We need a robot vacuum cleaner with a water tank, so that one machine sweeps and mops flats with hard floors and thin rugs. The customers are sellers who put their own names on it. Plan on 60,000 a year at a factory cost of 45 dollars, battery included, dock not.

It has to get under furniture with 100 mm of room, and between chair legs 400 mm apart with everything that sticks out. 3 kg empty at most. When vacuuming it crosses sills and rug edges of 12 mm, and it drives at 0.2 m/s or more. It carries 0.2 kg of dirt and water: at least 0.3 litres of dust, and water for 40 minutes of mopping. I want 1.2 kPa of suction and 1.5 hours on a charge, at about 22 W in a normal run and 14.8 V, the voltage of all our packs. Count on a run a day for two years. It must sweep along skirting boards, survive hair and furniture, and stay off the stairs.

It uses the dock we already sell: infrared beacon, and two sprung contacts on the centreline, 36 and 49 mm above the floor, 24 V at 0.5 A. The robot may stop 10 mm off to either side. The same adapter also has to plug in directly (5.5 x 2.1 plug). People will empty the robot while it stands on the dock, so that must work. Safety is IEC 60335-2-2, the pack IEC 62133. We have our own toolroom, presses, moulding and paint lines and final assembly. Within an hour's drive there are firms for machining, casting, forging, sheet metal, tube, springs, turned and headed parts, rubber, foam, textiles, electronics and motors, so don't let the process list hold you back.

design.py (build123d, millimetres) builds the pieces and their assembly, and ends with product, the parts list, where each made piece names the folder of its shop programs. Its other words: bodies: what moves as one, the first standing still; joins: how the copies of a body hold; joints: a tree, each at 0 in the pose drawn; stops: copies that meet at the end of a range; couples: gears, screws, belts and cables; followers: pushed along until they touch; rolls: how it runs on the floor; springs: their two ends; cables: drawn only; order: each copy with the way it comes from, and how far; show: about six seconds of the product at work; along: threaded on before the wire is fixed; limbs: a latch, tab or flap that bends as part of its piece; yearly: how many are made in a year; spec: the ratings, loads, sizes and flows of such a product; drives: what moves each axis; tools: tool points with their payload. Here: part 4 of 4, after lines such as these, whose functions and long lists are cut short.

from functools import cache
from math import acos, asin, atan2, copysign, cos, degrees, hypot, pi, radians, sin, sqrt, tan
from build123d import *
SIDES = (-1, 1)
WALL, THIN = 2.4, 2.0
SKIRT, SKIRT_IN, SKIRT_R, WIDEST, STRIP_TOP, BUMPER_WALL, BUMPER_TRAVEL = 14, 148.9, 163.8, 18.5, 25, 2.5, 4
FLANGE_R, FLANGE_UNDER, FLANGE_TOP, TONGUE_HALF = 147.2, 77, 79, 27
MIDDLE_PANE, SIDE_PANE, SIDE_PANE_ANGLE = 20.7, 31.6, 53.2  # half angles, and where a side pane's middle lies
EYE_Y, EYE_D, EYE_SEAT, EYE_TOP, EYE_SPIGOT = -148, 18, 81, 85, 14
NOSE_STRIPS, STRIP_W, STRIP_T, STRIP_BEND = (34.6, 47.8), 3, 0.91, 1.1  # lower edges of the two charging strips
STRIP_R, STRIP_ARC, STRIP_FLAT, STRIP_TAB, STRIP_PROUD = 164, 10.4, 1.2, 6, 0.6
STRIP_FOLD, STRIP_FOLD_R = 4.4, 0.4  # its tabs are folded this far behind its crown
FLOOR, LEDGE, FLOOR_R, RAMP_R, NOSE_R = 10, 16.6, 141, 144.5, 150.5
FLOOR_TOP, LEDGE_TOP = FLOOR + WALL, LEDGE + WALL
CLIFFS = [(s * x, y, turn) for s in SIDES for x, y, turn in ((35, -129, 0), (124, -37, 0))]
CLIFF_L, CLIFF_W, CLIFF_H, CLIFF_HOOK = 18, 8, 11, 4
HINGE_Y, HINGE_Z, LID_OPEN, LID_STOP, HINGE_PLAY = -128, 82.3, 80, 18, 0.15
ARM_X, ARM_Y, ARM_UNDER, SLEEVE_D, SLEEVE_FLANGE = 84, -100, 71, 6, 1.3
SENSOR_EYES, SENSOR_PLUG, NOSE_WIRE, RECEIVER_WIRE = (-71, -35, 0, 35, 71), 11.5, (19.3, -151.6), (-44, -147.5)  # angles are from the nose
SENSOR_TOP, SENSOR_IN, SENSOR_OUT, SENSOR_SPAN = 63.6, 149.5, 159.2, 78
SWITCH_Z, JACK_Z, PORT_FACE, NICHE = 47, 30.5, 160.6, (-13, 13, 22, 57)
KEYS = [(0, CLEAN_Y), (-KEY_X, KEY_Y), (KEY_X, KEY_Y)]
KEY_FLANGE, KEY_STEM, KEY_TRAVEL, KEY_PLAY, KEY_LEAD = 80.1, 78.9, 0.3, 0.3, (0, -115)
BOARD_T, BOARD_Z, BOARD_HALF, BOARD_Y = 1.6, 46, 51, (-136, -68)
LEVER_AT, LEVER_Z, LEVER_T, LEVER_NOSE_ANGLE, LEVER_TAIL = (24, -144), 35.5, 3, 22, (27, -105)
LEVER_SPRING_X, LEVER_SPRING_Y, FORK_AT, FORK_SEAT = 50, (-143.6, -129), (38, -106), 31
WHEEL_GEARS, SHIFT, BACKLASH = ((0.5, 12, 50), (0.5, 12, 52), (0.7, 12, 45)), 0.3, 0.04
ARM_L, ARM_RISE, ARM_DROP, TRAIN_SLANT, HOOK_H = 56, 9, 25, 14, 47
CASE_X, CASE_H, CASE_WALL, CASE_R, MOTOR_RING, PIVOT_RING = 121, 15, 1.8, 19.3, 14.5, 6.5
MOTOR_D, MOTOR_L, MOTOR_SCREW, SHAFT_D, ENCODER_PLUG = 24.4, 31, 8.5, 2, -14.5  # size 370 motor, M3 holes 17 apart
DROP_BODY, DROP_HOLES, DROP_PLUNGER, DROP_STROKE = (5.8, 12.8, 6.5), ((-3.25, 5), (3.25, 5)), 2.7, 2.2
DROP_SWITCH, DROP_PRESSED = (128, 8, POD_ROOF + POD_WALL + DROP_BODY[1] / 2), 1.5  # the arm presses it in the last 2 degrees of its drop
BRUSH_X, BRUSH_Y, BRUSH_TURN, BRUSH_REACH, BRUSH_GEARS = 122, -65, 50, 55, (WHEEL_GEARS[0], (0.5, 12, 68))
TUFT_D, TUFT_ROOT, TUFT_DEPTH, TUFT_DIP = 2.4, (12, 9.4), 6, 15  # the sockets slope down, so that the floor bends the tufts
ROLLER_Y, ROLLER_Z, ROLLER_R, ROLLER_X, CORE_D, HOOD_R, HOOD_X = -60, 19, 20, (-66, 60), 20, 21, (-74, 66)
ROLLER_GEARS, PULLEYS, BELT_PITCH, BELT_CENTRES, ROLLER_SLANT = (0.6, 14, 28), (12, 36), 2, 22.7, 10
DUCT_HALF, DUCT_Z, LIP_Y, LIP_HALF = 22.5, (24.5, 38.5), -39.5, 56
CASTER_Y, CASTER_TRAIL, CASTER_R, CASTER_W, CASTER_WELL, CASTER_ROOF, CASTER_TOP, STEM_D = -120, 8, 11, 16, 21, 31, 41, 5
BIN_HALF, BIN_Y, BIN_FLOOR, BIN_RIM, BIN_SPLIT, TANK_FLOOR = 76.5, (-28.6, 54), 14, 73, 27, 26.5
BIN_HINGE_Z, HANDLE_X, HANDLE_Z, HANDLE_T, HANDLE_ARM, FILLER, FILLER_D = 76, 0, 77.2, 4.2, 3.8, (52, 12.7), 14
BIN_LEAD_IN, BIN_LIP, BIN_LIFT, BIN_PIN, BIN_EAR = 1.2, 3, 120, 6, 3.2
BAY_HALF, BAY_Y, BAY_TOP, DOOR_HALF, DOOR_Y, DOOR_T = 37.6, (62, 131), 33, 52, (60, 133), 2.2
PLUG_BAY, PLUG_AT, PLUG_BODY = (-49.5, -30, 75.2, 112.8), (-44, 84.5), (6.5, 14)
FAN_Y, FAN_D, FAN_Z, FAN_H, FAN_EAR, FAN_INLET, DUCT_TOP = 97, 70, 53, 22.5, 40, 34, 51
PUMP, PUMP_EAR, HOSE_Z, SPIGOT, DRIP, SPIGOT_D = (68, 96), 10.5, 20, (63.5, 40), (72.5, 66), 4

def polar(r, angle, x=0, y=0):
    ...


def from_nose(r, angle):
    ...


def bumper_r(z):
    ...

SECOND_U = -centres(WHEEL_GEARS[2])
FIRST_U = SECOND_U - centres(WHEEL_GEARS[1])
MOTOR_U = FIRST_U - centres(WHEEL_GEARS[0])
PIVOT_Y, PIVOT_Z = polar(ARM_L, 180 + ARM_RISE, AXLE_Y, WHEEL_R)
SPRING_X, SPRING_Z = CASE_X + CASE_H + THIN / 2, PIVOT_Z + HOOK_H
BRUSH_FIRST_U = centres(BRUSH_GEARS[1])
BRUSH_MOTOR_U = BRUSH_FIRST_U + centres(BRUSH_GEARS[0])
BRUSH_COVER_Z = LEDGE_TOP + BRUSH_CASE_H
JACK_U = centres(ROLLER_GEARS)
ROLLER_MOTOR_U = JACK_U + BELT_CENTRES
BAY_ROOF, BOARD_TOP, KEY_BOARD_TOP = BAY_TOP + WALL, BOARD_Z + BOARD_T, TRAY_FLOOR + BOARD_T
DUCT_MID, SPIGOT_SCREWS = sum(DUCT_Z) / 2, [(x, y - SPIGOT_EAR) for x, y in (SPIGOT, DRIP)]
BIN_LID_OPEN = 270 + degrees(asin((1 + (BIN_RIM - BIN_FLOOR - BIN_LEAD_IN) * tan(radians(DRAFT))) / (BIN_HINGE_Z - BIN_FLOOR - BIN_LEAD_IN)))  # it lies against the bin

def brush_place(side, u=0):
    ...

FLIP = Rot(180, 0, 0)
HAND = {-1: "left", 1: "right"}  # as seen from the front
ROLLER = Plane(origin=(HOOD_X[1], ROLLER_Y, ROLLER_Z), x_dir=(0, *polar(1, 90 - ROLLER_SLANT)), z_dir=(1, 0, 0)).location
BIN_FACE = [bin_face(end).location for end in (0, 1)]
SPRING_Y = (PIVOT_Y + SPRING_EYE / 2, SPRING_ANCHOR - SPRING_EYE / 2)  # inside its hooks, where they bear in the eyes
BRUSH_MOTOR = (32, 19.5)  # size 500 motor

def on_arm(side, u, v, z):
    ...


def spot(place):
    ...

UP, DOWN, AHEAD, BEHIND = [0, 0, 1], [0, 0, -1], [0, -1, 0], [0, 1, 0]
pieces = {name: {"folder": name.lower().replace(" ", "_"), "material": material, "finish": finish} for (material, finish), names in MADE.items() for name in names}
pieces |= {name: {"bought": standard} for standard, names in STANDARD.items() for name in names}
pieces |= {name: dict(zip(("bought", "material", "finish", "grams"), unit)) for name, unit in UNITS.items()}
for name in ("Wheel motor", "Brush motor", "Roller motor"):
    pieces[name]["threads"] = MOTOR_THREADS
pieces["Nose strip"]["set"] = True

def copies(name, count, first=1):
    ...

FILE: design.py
def put(names, way=None, travel=30, **more):
    return {"put": [names] if isinstance(names, str) else names, **({"from": way, "travel": travel} if way else {}), **more}


def group(name, *steps):
    return {"group": name, "steps": list(steps)}


def hinge(name, on, at, axis, **more):
    return {"name": name, "type": "hinge", "on": on, "moves": name, "at": list(at), "axis": list(axis), **more}


def slide(name, on, at, axis, travel, **more):
    return {**hinge(name, on, at, axis, **more), "type": "slide", "range": [0, travel]}


def mesh(follows, drive, gears, between):
    return {"follows": follows, "drive": drive, "ratio": -gears[2] / gears[1], "between": between}


def row(place, count, pitch):
    """The pins of a plug, along its x."""
    return [(place * Pos((k - (count - 1) / 2) * pitch, 0, 0)).position for k in range(count)]


def lead(colours, d, *corners, first=(), last=()):
    """A bundle of wires, each d across, through (body, x, y, z), with rounded corners. At its ends the wires fan out to the pins, in the order of their colours."""
    count = len(colours)
    spread = (d + 0.02) / 2 / sin(pi / count) if count > 1 else 0
    points = [Vector(c[1:]) for c in corners]
    ways = [(b - a).normalized() for a, b in zip(points, points[1:])]
    across = Plane(points[0], z_dir=ways[0]).x_dir * spread
    stations = [(corners[0][0], points[0], ways[0], across)]
    for corner, point, before, after in zip(corners[1:], points[1:], ways, ways[1:]):
        bend = before.get_angle(after)
        reach = max((4 * d + 2 * spread) * tan(radians(bend) / 2), 2)
        stations.append((corner[0], point - before * reach, before, across))
        across = across.rotate(Axis((0, 0, 0), before.cross(after)), bend) if bend > 0.01 else across
        stations.append((corner[0], point + after * reach, after, across))
    stations.append((corners[-1][0], points[-1], ways[-1], across))
    wires = [[[body, list(point + across.rotate(Axis((0, 0, 0), way), 360 * k / count)), list(way)] for body, point, way, across in stations] for k in range(count)]
    if last:
        wires.sort(key=lambda wire: Vector(wire[-1][1]).dot(last[-1] - last[0]))
    for end, pins in ((0, first), (-1, last)):
        for wire, pin in zip(wires, pins):
            wire[end][1] = list(pin)
    return [{"d": d, "finish": f"{colour} plastic", "through": wire} for colour, wire in zip(colours, wires)]


def fixed(*points, body="frame"):
    return [(body, *p) for p in points]


def plugged(socket, colours, d, *corners, pitch=2, first=()):
    """A lead that goes on level from its last corner and comes down into its socket on the main board."""
    x, y, turn = SOCKETS[socket]
    pins = row(Location((x, y, BOARD_TOP), turn), len(colours), pitch)
    return lead(colours, d, *corners, *fixed((x, y, corners[-1][3]), (x, y, BOARD_TOP)), first=first, last=pins)


# The main board's sockets: x, y, turn
SOCKETS = {"battery": (-36, -73, 0), "blower": (-21, -72.5, 0), "roller": (8, -72.5, 0), "pump": (18, -72.5, 0), "jack": (28, -72.5, 0), "switch": (38.5, -73, 0), "keys": (0, -116, 0), "bumper": (0, -131.5, 0)}
for s, hand in HAND.items():
    SOCKETS |= {f"{hand} wheel": (s * 46.5, -105, 90), f"{hand} brush": (s * 44, -131.5, 0), f"{hand} front cliff": (s * 22, -131.5, 0), f"{hand} side cliff": (s * 46.5, -80, 90),
                f"{hand} fork": (s * 39.5, -98, 90), f"{hand} drop": (s * 39.5, -108.5, 90)}

bodies = {
    "frame": [],
    "lid": ["Lid-1", "Lid grip-1", "Magnet-1"],
    "bumper": ["Bumper-1", "Bumper strip-1", "Middle pane-1", *copies("Side pane", 2), *copies("Nose strip", 2), "Receiver lens-1", "Receiver cap-1", "Infrared receiver-1", "Sensor board-1",
               *copies("Sensor board screw", 4), *copies("Strip screw", 6)],
    "clean key": ["Clean button-1", "Tact plunger-1"], "spot key": ["Key-1", "Tact plunger-2"], "wall key": ["Key-2", "Tact plunger-3"],
    "roller": ["Roller core-1", *copies("Roller blade", 2), *copies("Bristle strip", 2), "Drive cap-1", "Idle cap-1", "Roller gear-1"],
    "jack shaft": ["Jack pulley-1"], "roller rotor": ["Roller rotor-1", "Motor pulley-1"], "fan": ["Impeller-1"],
    "caster": ["Caster fork-1", "Caster pin-1", "Caster stem-1", "Caster clip-1"], "caster roller": ["Caster roller-1"],
    "bin": ["Bin-1", "Tank top-1", *copies("Bin pin", 2), "Tank plug-1", "Tank valve-1", "Inlet flap-1", "Screen-1", "Filter-1", "Filter seal-1"],
    "bin lid": ["Bin lid-1", "Bin seal-1"], "bin handle": ["Bin handle-1", *copies("Bin pin", 2, 3)],
}
joins = [  # the welds are ultrasonic; their energy directors melt away and are left out
    ["Lid grip-1", "Lid-1", "weld"], ["Magnet-1", "Lid grip-1", "glue"], ["Magnet-2", "Top shell-1", "glue"], ["Power switch-1", "Top shell-1", "snap"],
    *[[stay, "Top shell-1", "press"] for stay in copies("Lid stay", 2)], *[[foam, "Top shell-1", "glue"] for foam in copies("Exhaust foam", 2)],
    *[[switch, "Key board-1", "solder"] for switch in copies("Tact switch", 3)],
    *[[pane, "Bumper-1", "glue"] for pane in ["Middle pane-1", *copies("Side pane", 2)]],
    *[[strip, "Bumper-1", "stake"] for strip in copies("Nose strip", 2)],  # their tabs are folded over
    ["Receiver lens-1", "Bumper-1", "glue"], ["Receiver cap-1", "Receiver lens-1", "weld"], ["Infrared receiver-1", "Bumper-1", "glue"],
    *[[sensor, "Chassis-1", "snap"] for sensor in copies("Cliff sensor", 4)], ["Battery socket-1", "Chassis-1", "snap"],
    ["Battery plug-1", "Battery socket-1", "press"],  # it has a latch
    ["Roller case-1", "Roller tray-1", "weld"], ["Roller bush-1", "Roller case-1", "press"], ["Jack pin-1", "Roller case-1", "press"], ["Jack pin-1", "Roller cover-1", "press"], ["Motor pulley-1", "Roller rotor-1", "press"],
    ["Drive cap-1", "Roller core-1", "press"], ["Idle cap-1", "Roller core-1", "press"], ["Roller guard-1", "Chassis-1", "snap"], ["Guard lip-1", "Roller guard-1", "glue"],
    ["Caster pin-1", "Caster fork-1", "press"], ["Caster stem-1", "Caster fork-1", "press"],
    ["Tank top-1", "Bin-1", "weld"], *[[pin, "Bin-1", "press"] for pin in copies("Bin pin", 2)], *[[pin, "Bin handle-1", "press"] for pin in copies("Bin pin", 2, 3)],
    ["Tank plug-1", "Tank top-1", "press"], ["Tank valve-1", "Bin-1", "press"], ["Inlet flap-1", "Bin-1", "snap"],
    ["Inlet seal-1", "Roller tray-1", "glue"], ["Outlet seal-1", "Fan duct-1", "glue"], ["Fan mount-1", "Fan duct-1", "glue"],
    ["Bin seal-1", "Bin lid-1", "glue"], ["Filter seal-1", "Filter-1", "glue"],
    *[[hose, end, "press"] for hose, spigot in (("Suction hose-1", "Spigot-1"), ("Drip hose-1", "Spigot-2")) for end in (spigot, "Water pump-1")],
    ["Mop plate-1", "Chassis-1", "snap"], *[[tape, "Mop plate-1", "glue"] for tape in copies("Hook tape", 3)], *[[tape, "Mop cloth-1", "sew"] for tape in copies("Loop tape", 3)],
]
joints = [
    hinge("lid", "frame", (0, HINGE_Y, HINGE_Z), (1, 0, 0), range=[0, LID_OPEN], holds_by=["Lid stay-1", "Lid-1"]),
    slide("bumper", "frame", (0, ARM_Y, ARM_UNDER), BEHIND, BUMPER_TRAVEL),
    *[slide(f"{name} key", "frame", (*at, KEY_STEM), DOWN, KEY_TRAVEL, holds_by=[f"Tact switch-{k}", f"Tact plunger-{k}"]) for k, (name, at) in enumerate(zip(("clean", "spot", "wall"), KEYS), 1)],
    *[hinge(name, "frame", spot(ROLLER * Pos(u, 0, 0)), (1, 0, 0)) for name, u in (("roller", 0), ("jack shaft", JACK_U), ("roller rotor", ROLLER_MOTOR_U))],
    hinge("fan", "frame", (0, FAN_Y, FAN_Z), UP),
    hinge("caster", "frame", (0, CASTER_Y, CASTER_ROOF), UP),
    hinge("caster roller", "caster", (0, CASTER_Y + CASTER_TRAIL, CASTER_R), (1, 0, 0)),
    slide("bin", "frame", (0, 0, BIN_FLOOR), UP, BIN_LIFT, comes_out=True, holds_by="hand", after={"lid": LID_OPEN}),
    hinge("bin lid", "bin", (-BIN_HALF, 0, BIN_HINGE_Z), AHEAD, range=[0, BIN_LID_OPEN], holds_by=["Bin seal-1", "Bin-1"], after={"lid": LID_OPEN, "bin": BIN_LIFT}),
    hinge("bin handle", "bin", (HANDLE_X, 0, HANDLE_Z), AHEAD, range=[0, 90], holds_by="hand", after={"lid": LID_OPEN}),
]
stops = [{"joint": "lid", "at": at, "between": ["Lid-1", "Top shell-1"]} for at in (0, LID_OPEN)]
stops += [{"joint": "bin handle", "at": 90, "between": ["Bin handle-1", "Bin-1"]}]
stops += [{"joint": "bumper", "at": 0, "between": ["Bumper-1", "Sleeve-1"]}, {"joint": "bumper", "at": BUMPER_TRAVEL, "between": ["Bumper strip-1", "Chassis-1"]}]
limbs = [{"name": "inlet flap", "of": "Inlet flap-1", "box": [[0.5 - DUCT_HALF, DUCT_Z[0] + 0.9, -3.3], [DUCT_HALF - 0.5, DUCT_Z[1] - 0.9, -2.2]],
          "at": spot(BIN_FACE[0] * Pos(0, DUCT_Z[1] - 1.5, -2.75)), "axis": [1, 0, 0], "range": [0, 60]}]
couples = [mesh("jack shaft", "roller", ROLLER_GEARS, ["Jack pulley-1", "Roller gear-1"]), {"follows": "roller rotor", "drive": "jack shaft", "between": ["Motor pulley-1", "Jack pulley-1"], "belt": "Belt-1"}]
drives = [{"joint": "roller", "by": ["Roller motor-1", "Roller rotor-1"], "rated": 0.04, "peak": 0.15, "speed": 7200},
          {"joint": "fan", "by": ["Blower-1", "Impeller-1"], "rated": 0.007, "peak": 0.015, "speed": 90000}]
followers, springs, modules = [], [], []

# Rails: battery 14.8 V, 4 A peak, through its protection, the plug in its bay, the 5 A fuse and the rocker switch, which cuts all drives.
# Charge 24 V 0.5 A from the jack or the nose strips, each through its own diode, to a charger chip that holds 0.5 A and 16.8 V by itself, reads the pack's thermistor and wakes a flat pack.
# 5 V 0.5 A from the step-down converter, fed by the battery or the charge input; 3.3 V 0.15 A from the linear regulator.
# The currents below are at full load, 31 W in boost on carpet. A normal run takes 22 W (blower 10, roller 5, wheels 4, side brushes 2, pump and logic 1): 2 h on 86 % of the new pack's 51.8 Wh.
# The 12 V motors are held to their voltage by pulsing. Wheel motors (0.25 A, 1.1 A stalled): a DRV8870 bridge each, on a six-core lead that also carries 3.3 V and the encoder's two signals; the bridge shorts the motor to brake.
# Roller motor (0.6 A), side brush motors (0.1 A each) and the 5 V pump (0.12 A): a low-side MOSFET each, on two cores; shunts sense a jam.
# These motors turn clockwise, seen from the shaft, with plus on red. The right side brush's plug has its two cores changed over, so that both brushes sweep inward at the front.
# Blower (1 A): its own driver, on four cores with speed command and speed signal.
# Cliff sensors and light forks: three cores each to the controller's inputs; drop switches: two cores. Key board: five cores.
# Sensor board: fourteen cores for five infrared pairs, the two homing receivers, the top receiver and the nose strips. There is no stop button.
# The leads of the keys and the bumper lie in loops, so that they are plugged in with the top held 100 above the chassis.
# Plugs that fit the same socket have the same pins: the brush and roller motors take a two-way PH, the jack an XH, the pump a two-way ZH and the drop switches the outer ways of a three-way ZH.
PAIR, TRIPLE, SIGNALS = ("red", "black"), ("red", "white", "black"), ("white", "yellow", "blue", "green")
VH_PITCH, XH_PITCH, ZH_PITCH = 3.96, 2.5, 1.5
SENSOR_MOUTH = Location((*from_nose(SENSOR_IN + 1, SENSOR_PLUG), SENSOR_TOP - BOARD_T - 1.3), SENSOR_PLUG)
cables = [
    *lead(TRIPLE, 1.3, *fixed((-34, 106, 16), (PLUG_AT[0], 106, 16), (*PLUG_AT, 16), (*PLUG_AT, BAY_TOP - 9.5))),
    *plugged("battery", TRIPLE, 1.5, *fixed((*PLUG_AT, BAY_TOP + 8), (*PLUG_AT, 50), (-89.5, 72, 65), (-89.5, -78, 67)), pitch=VH_PITCH),
    *plugged("blower", PAIR + SIGNALS[:2], 1, *fixed((-19, FAN_Y, 72.5), (-50, FAN_Y, 72.5), (-85, 66, 69), (-85, -72.5, 69.5))),
    *plugged("switch", ("red", "red"), 1.5, *fixed((0, PORT_FACE - 17, SWITCH_Z), (0, 136, SWITCH_Z), (50, 141, SWITCH_Z), (50, 124, SWITCH_Z), (59, 108, SWITCH_Z), (59, 86, SWITCH_Z), (88, 64, 63), (88, -77, 63)), pitch=VH_PITCH),
    *plugged("jack", PAIR, 1.1, *fixed((0, PORT_FACE - 13, JACK_Z), (0, 140, JACK_Z), (46, 140, 41), (46, 126, 41), (53, 112, 50), (53, 82, 62), (85, 64, 67.5), (85, -72.5, 68.5)), pitch=XH_PITCH),
    *plugged("pump", PAIR, 0.8, *fixed((PUMP[0], 116, HOSE_Z + 7), (PUMP[0], 116, 58), (92, 58, 68.5), (92, -81, 68.5), (30, -81, 68.5)), pitch=ZH_PITCH),
    *plugged("roller", PAIR, 1.1, *fixed((HOOD_X[1] - MOTOR_L, -54, 62), (8, -54, 62))),
    *plugged("keys", (*SIGNALS, "black"), 0.6, *fixed((0, -105, KEY_BOARD_TOP + 0.8), (0, -117, KEY_BOARD_TOP + 0.8), (0, -117, 67), (-22, -117, 67), (-22, -86, 67), (18, -86, 67), (18, -116, 61)),
             first=row(Pos(0, -105, KEY_BOARD_TOP + 0.8), 5, 1)),
    *plugged("bumper", ("red", *SIGNALS, *SIGNALS, "yellow", "black", "black", "red", "red"), 0.6, *fixed(SENSOR_MOUTH.position, (27, -133, 62), body="bumper"),
             *fixed((27, -98, 61.5), (-26, -98, 61.5), (-26, -122, 61.5), (-12, -126, 62)), first=row(SENSOR_MOUTH, 14, 1)),
    *lead((*PAIR, "white"), 0.6, *fixed((0, EYE_Y, FLANGE_UNDER - 1), (0, EYE_Y, 71.5), (*RECEIVER_WIRE, 71.5), (*RECEIVER_WIRE, SENSOR_TOP), body="bumper"), last=row(Pos(*RECEIVER_WIRE, SENSOR_TOP), 3, 3)),
]
for s, z, colour in zip(SIDES, NOSE_STRIPS, ("black", "red")):
    x, y = s * NOSE_WIRE[0], NOSE_WIRE[1]
    cables += lead([colour], 1.1, *fixed((s * 15.8, -bumper_r(z) - STRIP_PROUD + STRIP_FOLD + STRIP_FOLD_R + STRIP_T, z + 2), (x, y, z + 2), (x, y, SENSOR_TOP - BOARD_T), body="bumper"))

for n, (s, hand) in enumerate(HAND.items(), 1):
    one = lambda name: f"{name}-{n}"
    each = lambda name, count: copies(name, count, (n - 1) * count + 1)
    case, cover, housing = (f"{hand.title()} {name}-1" for name in ("gear case", "gear cover", "wheel housing"))
    arm, wheel, second, first, rotor, brush, brush_first, brush_rotor, lever, plunger = (
        f"{hand} {name}" for name in ("arm", "wheel", "second gear", "first gear", "wheel rotor", "brush", "brush gear", "brush rotor", "lever", "drop plunger"))
    brush_pinion, brush_cluster = f"Pinion-{n + 2}", f"First gear-{n + 2}"
    out, inward, bushes = [s, 0, 0], [-s, 0, 0], each("Bush", 2)
    bodies |= {
        arm: [case, cover, *each("Gear cover screw", 3), one("Wheel motor"), *each("Wheel motor screw", 2), one("Encoder board"), *each("Gear pin", 2), *bushes],
        wheel: [one("Axle"), one("Axle gear"), one("Wheel hub"), one("Tyre")], second: [one("Second gear")], first: [one("First gear")],
        rotor: [one("Wheel rotor"), one("Pinion"), one("Encoder magnet")],
        brush: [one("Brush gear"), one("Brush hub"), *each("Tuft", 2), one("Brush screw")], brush_first: [brush_cluster], brush_rotor: [one("Brush rotor"), brush_pinion],
        lever: [one("Bumper lever")], plunger: [one("Drop plunger")],
    }
    joins += [[a, b, "press"] for a, b in (
        *zip(bushes, (case, cover)), *[(pin, part) for pin in each("Gear pin", 2) for part in (case, cover)], (one("Axle gear"), one("Axle")), (one("Wheel hub"), one("Axle")),
        (one("Pinion"), one("Wheel rotor")), (one("Encoder magnet"), one("Wheel rotor")), (one("Pivot pin"), housing),
        (brush_pinion, one("Brush rotor")), (one("Brush gear pin"), one("Brush case")), (one("Brush gear pin"), one("Brush cover")), *[(tuft, one("Brush hub")) for tuft in each("Tuft", 2)])]
    joins += [[one("Tyre"), one("Wheel hub"), "overmould"], [one("Encoder board"), one("Wheel motor"), "solder"]]
    joints += [
        hinge(arm, "frame", (s * CASE_X, PIVOT_Y, PIVOT_Z), (-1, 0, 0), range=[0, ARM_DROP], lifted=True, holds_by="load"),
        *[hinge(name, arm, spot(on_arm(s, u, 0, 0)), (1, 0, 0)) for name, u in ((wheel, 0), (second, SECOND_U), (first, FIRST_U), (rotor, MOTOR_U))],
        *[hinge(name, "frame", (*brush_place(s, u), LEDGE_TOP), (0, 0, -s)) for name, u in ((brush, 0), (brush_first, BRUSH_FIRST_U), (brush_rotor, BRUSH_MOTOR_U))],
        hinge(lever, "frame", (s * LEVER_AT[0], LEVER_AT[1], LEVER_Z), (0, 0, s), range=[-1, 8]),
        slide(plunger, "frame", (s * DROP_SWITCH[0], *DROP_SWITCH[1:]), BEHIND, DROP_STROKE),
    ]
    stops += [{"joint": arm, "at": 0, "between": [cover, housing]}, {"joint": arm, "at": ARM_DROP, "between": [cover, "Chassis-1"]}]
    couples += [mesh(second, wheel, WHEEL_GEARS[2], [one("Second gear"), one("Axle gear")]), mesh(first, second, WHEEL_GEARS[1], [one("First gear"), one("Second gear")]),
                mesh(rotor, first, WHEEL_GEARS[0], [one("Pinion"), one("First gear")]),
                mesh(brush_first, brush, BRUSH_GEARS[1], [brush_cluster, one("Brush gear")]), mesh(brush_rotor, brush_first, BRUSH_GEARS[0], [brush_pinion, brush_cluster])]
    drives += [{"joint": wheel, "by": [one("Wheel motor"), one("Wheel rotor")], "rated": 0.12, "peak": 0.3, "speed": 450},
               {"joint": brush, "by": [one("Brush motor"), one("Brush rotor")], "rated": 0.03, "peak": 0.08, "speed": 1000}]
    followers += [{"joint": lever, "between": [one("Bumper lever"), "Bumper-1"], "toward": -1}, {"joint": plunger, "between": [one("Drop plunger"), case], "toward": -1}]
    springs += [{"copy": one("Wheel spring"), "from": [arm, [s * SPRING_X, SPRING_Y[0], SPRING_Z]], "to": ["frame", [s * SPRING_X, SPRING_Y[1], SPRING_Z]]},
                {"copy": one("Lever spring"), **{end: [body, [s * LEVER_SPRING_X, y, LEVER_Z + LEVER_T / 2]] for end, body, y in zip(("from", "to"), (lever, "frame"), LEVER_SPRING_Y)}}]
    sided = lambda *points, body="frame": [(body, s * x, y, z) for x, y, z in points]
    cables += [
        *plugged(f"{hand} wheel", ("brown", "orange", "red", *SIGNALS[:2], "black"), 0.8, *sided((87, -27, 48.2), (87, -36, 50), body=arm), *sided((94, -58, 38), (92, -72, 55), (92, -105, 62)),
                 first=row(on_arm(s, MOTOR_U, 0, -MOTOR_L) * FLIP * Location((ENCODER_PLUG + 1, 0, 3), 270), 6, 1)),
        *plugged(f"{hand} drop", ("white", "black"), 0.7, *sided(*[(DROP_SWITCH[0], y, DROP_SWITCH[2]) for y in (DROP_SWITCH[1] + DROP_BODY[2] + 3.5, 26)], (127, 34, 72), (110, 30, 72), (100, -10, 72), (97, -60, 65), (97, -109, 65)), pitch=2 * ZH_PITCH),
        *plugged(f"{hand} brush", PAIR if s < 0 else PAIR[::-1], 0.8, *sided((93, -99, BRUSH_COVER_Z + THIN + BRUSH_MOTOR[1]), (93, -99, 57.5))),
        *plugged(f"{hand} side cliff", TRIPLE, 0.7, *sided((*CLIFFS[-1][:2], FLOOR_TOP + CLIFF_H), (*CLIFFS[-1][:2], 59), (120, -76, 59))),
        *plugged(f"{hand} front cliff", TRIPLE, 0.7, *sided((35, -131, FLOOR_TOP + CLIFF_H), (35, -131, 29), (35, -138.5, 38), (35, -138.5, 58.5))),
        *plugged(f"{hand} fork", TRIPLE, 0.7, *sided((32, -103, 41), (32, -97, 41), (53.2, -97, 41), (53.2, -97, 58.5))),
    ]
    modules += [
        group(f"{hand} axle", put(one("Axle")), put(one("Axle gear"), out)),
        group(f"{hand} cover", put(cover), put(bushes[1], inward)),
        group(f"{hand} tyre", put(one("Wheel hub")), put(one("Tyre"), in_place="poured")),  # it is moulded over the hub
        group(f"{hand} swing arm", put(case), put(bushes[0], inward), put([one("Wheel motor"), one("Wheel rotor")], inward), put(each("Wheel motor screw", 2), out),
              put(one("Encoder board"), inward), put(one("Encoder magnet"), inward), put(one("Pinion"), out), put(each("Gear pin", 2), out), put(one("First gear"), out),
              put(one("Second gear"), out), put(f"@{hand} axle", out, 45), put(f"@{hand} cover", out), put(each("Gear cover screw", 3), out), put(f"@{hand} tyre", inward, 45)),
        group(f"{hand} wheel module", put(housing), put([one("Drop switch"), one("Drop plunger")], UP), put(each("Switch screw", 2), out),
              put(f"@{hand} swing arm", AHEAD, 110), put(one("Pivot pin"), inward, 50), put(one("Wheel spring"), UP)),
        group(f"{hand} brush motor", put(one("Brush cover")), put([one("Brush motor"), one("Brush rotor")], UP), put(each("Brush motor screw", 2), DOWN), put(brush_pinion, DOWN)),
        group(f"{hand} brush drive", put(one("Brush case")), put(one("Brush gear pin"), UP), put(one("Brush gear"), UP), put(brush_cluster, UP), put(f"@{hand} brush motor", UP)),
        group(f"{hand} side brush", put(one("Brush hub")), *[put(tuft, [*polar(way, 90 + s * (90 + BRUSH_TURN)), -tan(radians(TUFT_DIP))], 15) for tuft, way in zip(each("Tuft", 2), (1, -1))]),
    ]

PLUS_X, MINUS_X = [1, 0, 0], [-1, 0, 0]
order = [
    *modules,
    group("roller unit", put("Roller tray-1"), put("Roller case-1", PLUS_X), put("Roller bush-1", PLUS_X), put(["Roller motor-1", "Roller rotor-1"], MINUS_X), put(copies("Roller motor screw", 2), PLUS_X),
          put(["Jack pin-1", "Roller gear-1", "Motor pulley-1"], PLUS_X), put("Jack pulley-1", PLUS_X), put("Belt-1", in_place="wound"),  # it is laid over the pulleys
          put("Roller cover-1", PLUS_X),
          put(copies("Roller cover screw", 3), PLUS_X), put("Inlet seal-1", BEHIND)),
    group("roller brush", put("Roller core-1"), put("Idle cap-1", MINUS_X), put([*copies("Roller blade", 2), *copies("Bristle strip", 2)], PLUS_X, 135), put("Drive cap-1", PLUS_X), put("End bearing-1", MINUS_X)),
    group("guard", put("Roller guard-1"), put("Guard lip-1", DOWN)),
    group("swivel", put("Caster fork-1"), put("Caster stem-1", DOWN, 40), put("Caster clip-1", UP), put("Caster roller-1", DOWN), put("Caster pin-1", MINUS_X)),
    group("duct", put("Fan duct-1"), put("Outlet seal-1", AHEAD), put("Fan mount-1", UP)),
    group("filter", put("Filter-1"), put("Filter seal-1", BEHIND), put("Screen-1", AHEAD)),
    group("dust lid", put("Bin lid-1"), put("Bin seal-1", DOWN)),
    group("pump", put("Water pump-1"), put(["Suction hose-1", "Drip hose-1"], AHEAD), put(copies("Spigot", 2), AHEAD)),
    group("keys", put("Key board-1"), *[put([f"Tact switch-{k}", f"Tact plunger-{k}"], UP) for k in (1, 2, 3)]),
    group("top lid", put("Lid-1"), put("Lid grip-1", path=[[0, 0, -3], [0, 40, 0]]), put("Magnet-1", DOWN)),
    group("front", put("Bumper-1"), put("Middle pane-1", AHEAD), *[put(f"Side pane-{n}", [*from_nose(1, s * SIDE_PANE_ANGLE), 0]) for n, s in enumerate(SIDES, 1)], put(copies("Nose strip", 2), AHEAD),
          put("Infrared receiver-1", UP), put("Receiver lens-1", UP), put("Receiver cap-1", UP), put("Sensor board-1", BEHIND, 160), put(copies("Sensor board screw", 4), DOWN, 60)),
    group("dust bin", put("Bin-1"), put("Tank valve-1", DOWN), put("Inlet flap-1", path=[[0, 8, 0], [0, 0, 70]]), put("Tank top-1", UP), put("@filter", UP, 70),
          put("@dust lid", UP), put("Bin handle-1", UP), put(["Bin pin-1", "Bin pin-3"], AHEAD), put(["Bin pin-2", "Bin pin-4"], BEHIND), put("Tank plug-1", UP)),
    group("top", put("Top shell-1"), put("Magnet-2", UP), put(["Power switch-1", "Charging jack-1"], BEHIND),
          put("Jack nut-1", AHEAD, 15), put(copies("Exhaust foam", 2), DOWN, 55), put(copies("Lid stay", 2), UP), put("@keys", UP), put(["Clean button-1", *copies("Key", 2)], UP),
          put("@dust bin", UP, 80),  # it can as well go in last, under the open lid
          put("@top lid", UP), put("Panel-1", UP), put(copies("Panel screw", 6), DOWN, 60), put("@front", DOWN, 80), put(copies("Sleeve", 2), DOWN, 60), put(copies("Sleeve screw", 2), DOWN, 60)),
    group("mop", put("Mop plate-1"), *[put(list(pair), DOWN) for pair in zip(copies("Hook tape", 3), copies("Loop tape", 3))], put("Mop cloth-1", DOWN)),
    put("Chassis-1"), put(copies("Cliff sensor", 4), UP, 60), put("Battery socket-1", DOWN, 40), put("@swivel", DOWN, 50),
    put("@roller unit", UP, 70), put(copies("Tray screw", 3), UP, 60),
    *[put(f"@{hand} {name}", UP, 80) for name in ("wheel module", "brush drive") for hand in HAND.values()], put(copies("Housing screw", 6) + copies("Brush drive screw", 4), UP, 70),
    put("Duct seal-1", UP), put("@duct", UP, 50), put(copies("Duct screw", 4), UP, 50), put(["Blower-1", "Impeller-1"], UP), put(copies("Blower screw", 2), UP),
    put("@pump", UP, 70), put(copies("Pump screw", 2) + copies("Spigot screw", 2), UP, 60),
    put(copies("Bumper lever", 2), UP), put(copies("Lever washer", 2), UP), put(copies("Lever screw", 2), UP), put(copies("Lever spring", 2), UP),
    *[put(f"Light fork-{n}", path=[[s * 6, 0, 0], [0, 0, 40]]) for n, s in enumerate(SIDES, 1)], put(copies("Fork screw", 2), UP), put("Main board-1", UP), put(copies("Board screw", 4), UP),
    put("@top", UP, 80), put(copies("Shell screw", 6), DOWN, 70), put("Bumper strip-1", path=[[0, -3.5, 0], [0, 0, -30]]), put(copies("Strip screw", 6), DOWN),
    put(["Battery-1", "Battery plug-1"], DOWN, 40), put("Battery door-1", DOWN), put(copies("Door screw", 4), DOWN),
    put("@roller brush", path=[[-5.8, 0, 0], [0, 0, -45]]), put("@guard", DOWN), put(["@left side brush", "@right side brush"], DOWN), put(copies("Brush screw", 2), DOWN), put("@mop", DOWN),
]

product = {
    "name": "Robot vacuum cleaner with water tank", "yearly": 60000,
    "pieces": pieces, "bodies": bodies, "joins": joins, "joints": joints, "stops": stops, "couples": couples, "followers": followers, "springs": springs, "limbs": limbs,
    "drives": drives, "cables": cables, "order": order,
    "tools": [{"on": "Bin-1", "at": [FILLER[0], FILLER[1], 50], "payload_kg": 0.2}],
    "rolls": {"along": AHEAD, "wheels": [["left wheel", "Tyre-1"], ["right wheel", "Tyre-2"], ["caster roller", "Caster roller-1"]]},
    "show": [{"move": {"roll": 300, "left brush": 1080, "right brush": 1080, "roller": 2160, "fan": 3600}, "seconds": 2.5, "steady": True},
             {"move": {"bumper": BUMPER_TRAVEL}, "seconds": 0.4}, {"move": {"bumper": 0, "roll": 200}, "seconds": 0.8},
             {"move": {"lid": LID_OPEN}, "seconds": 1.2}, {"move": {"bin handle": 90}, "seconds": 0.5}, {"move": {"bin": 70}, "seconds": 1}],
    "spec": {"size": [336, 333, 86.5], "grams": 2500, "volts": 14.8, "watts": 22, "run_hours": 1.5,
             "flows": [{"of": "air", "bar": 0.012, "in": [0, LIP_Y + 4, DUCT_MID], "out": [FAN_D / 2 - 14, FAN_Y + FAN_D / 2, FAN_Z + 7]},
                       {"of": "water", "bar": 0.1, "in": [*FILLER, BIN_RIM - 10], "out": [*DRIP, FLOOR - 1], "bore": 1}]},
}
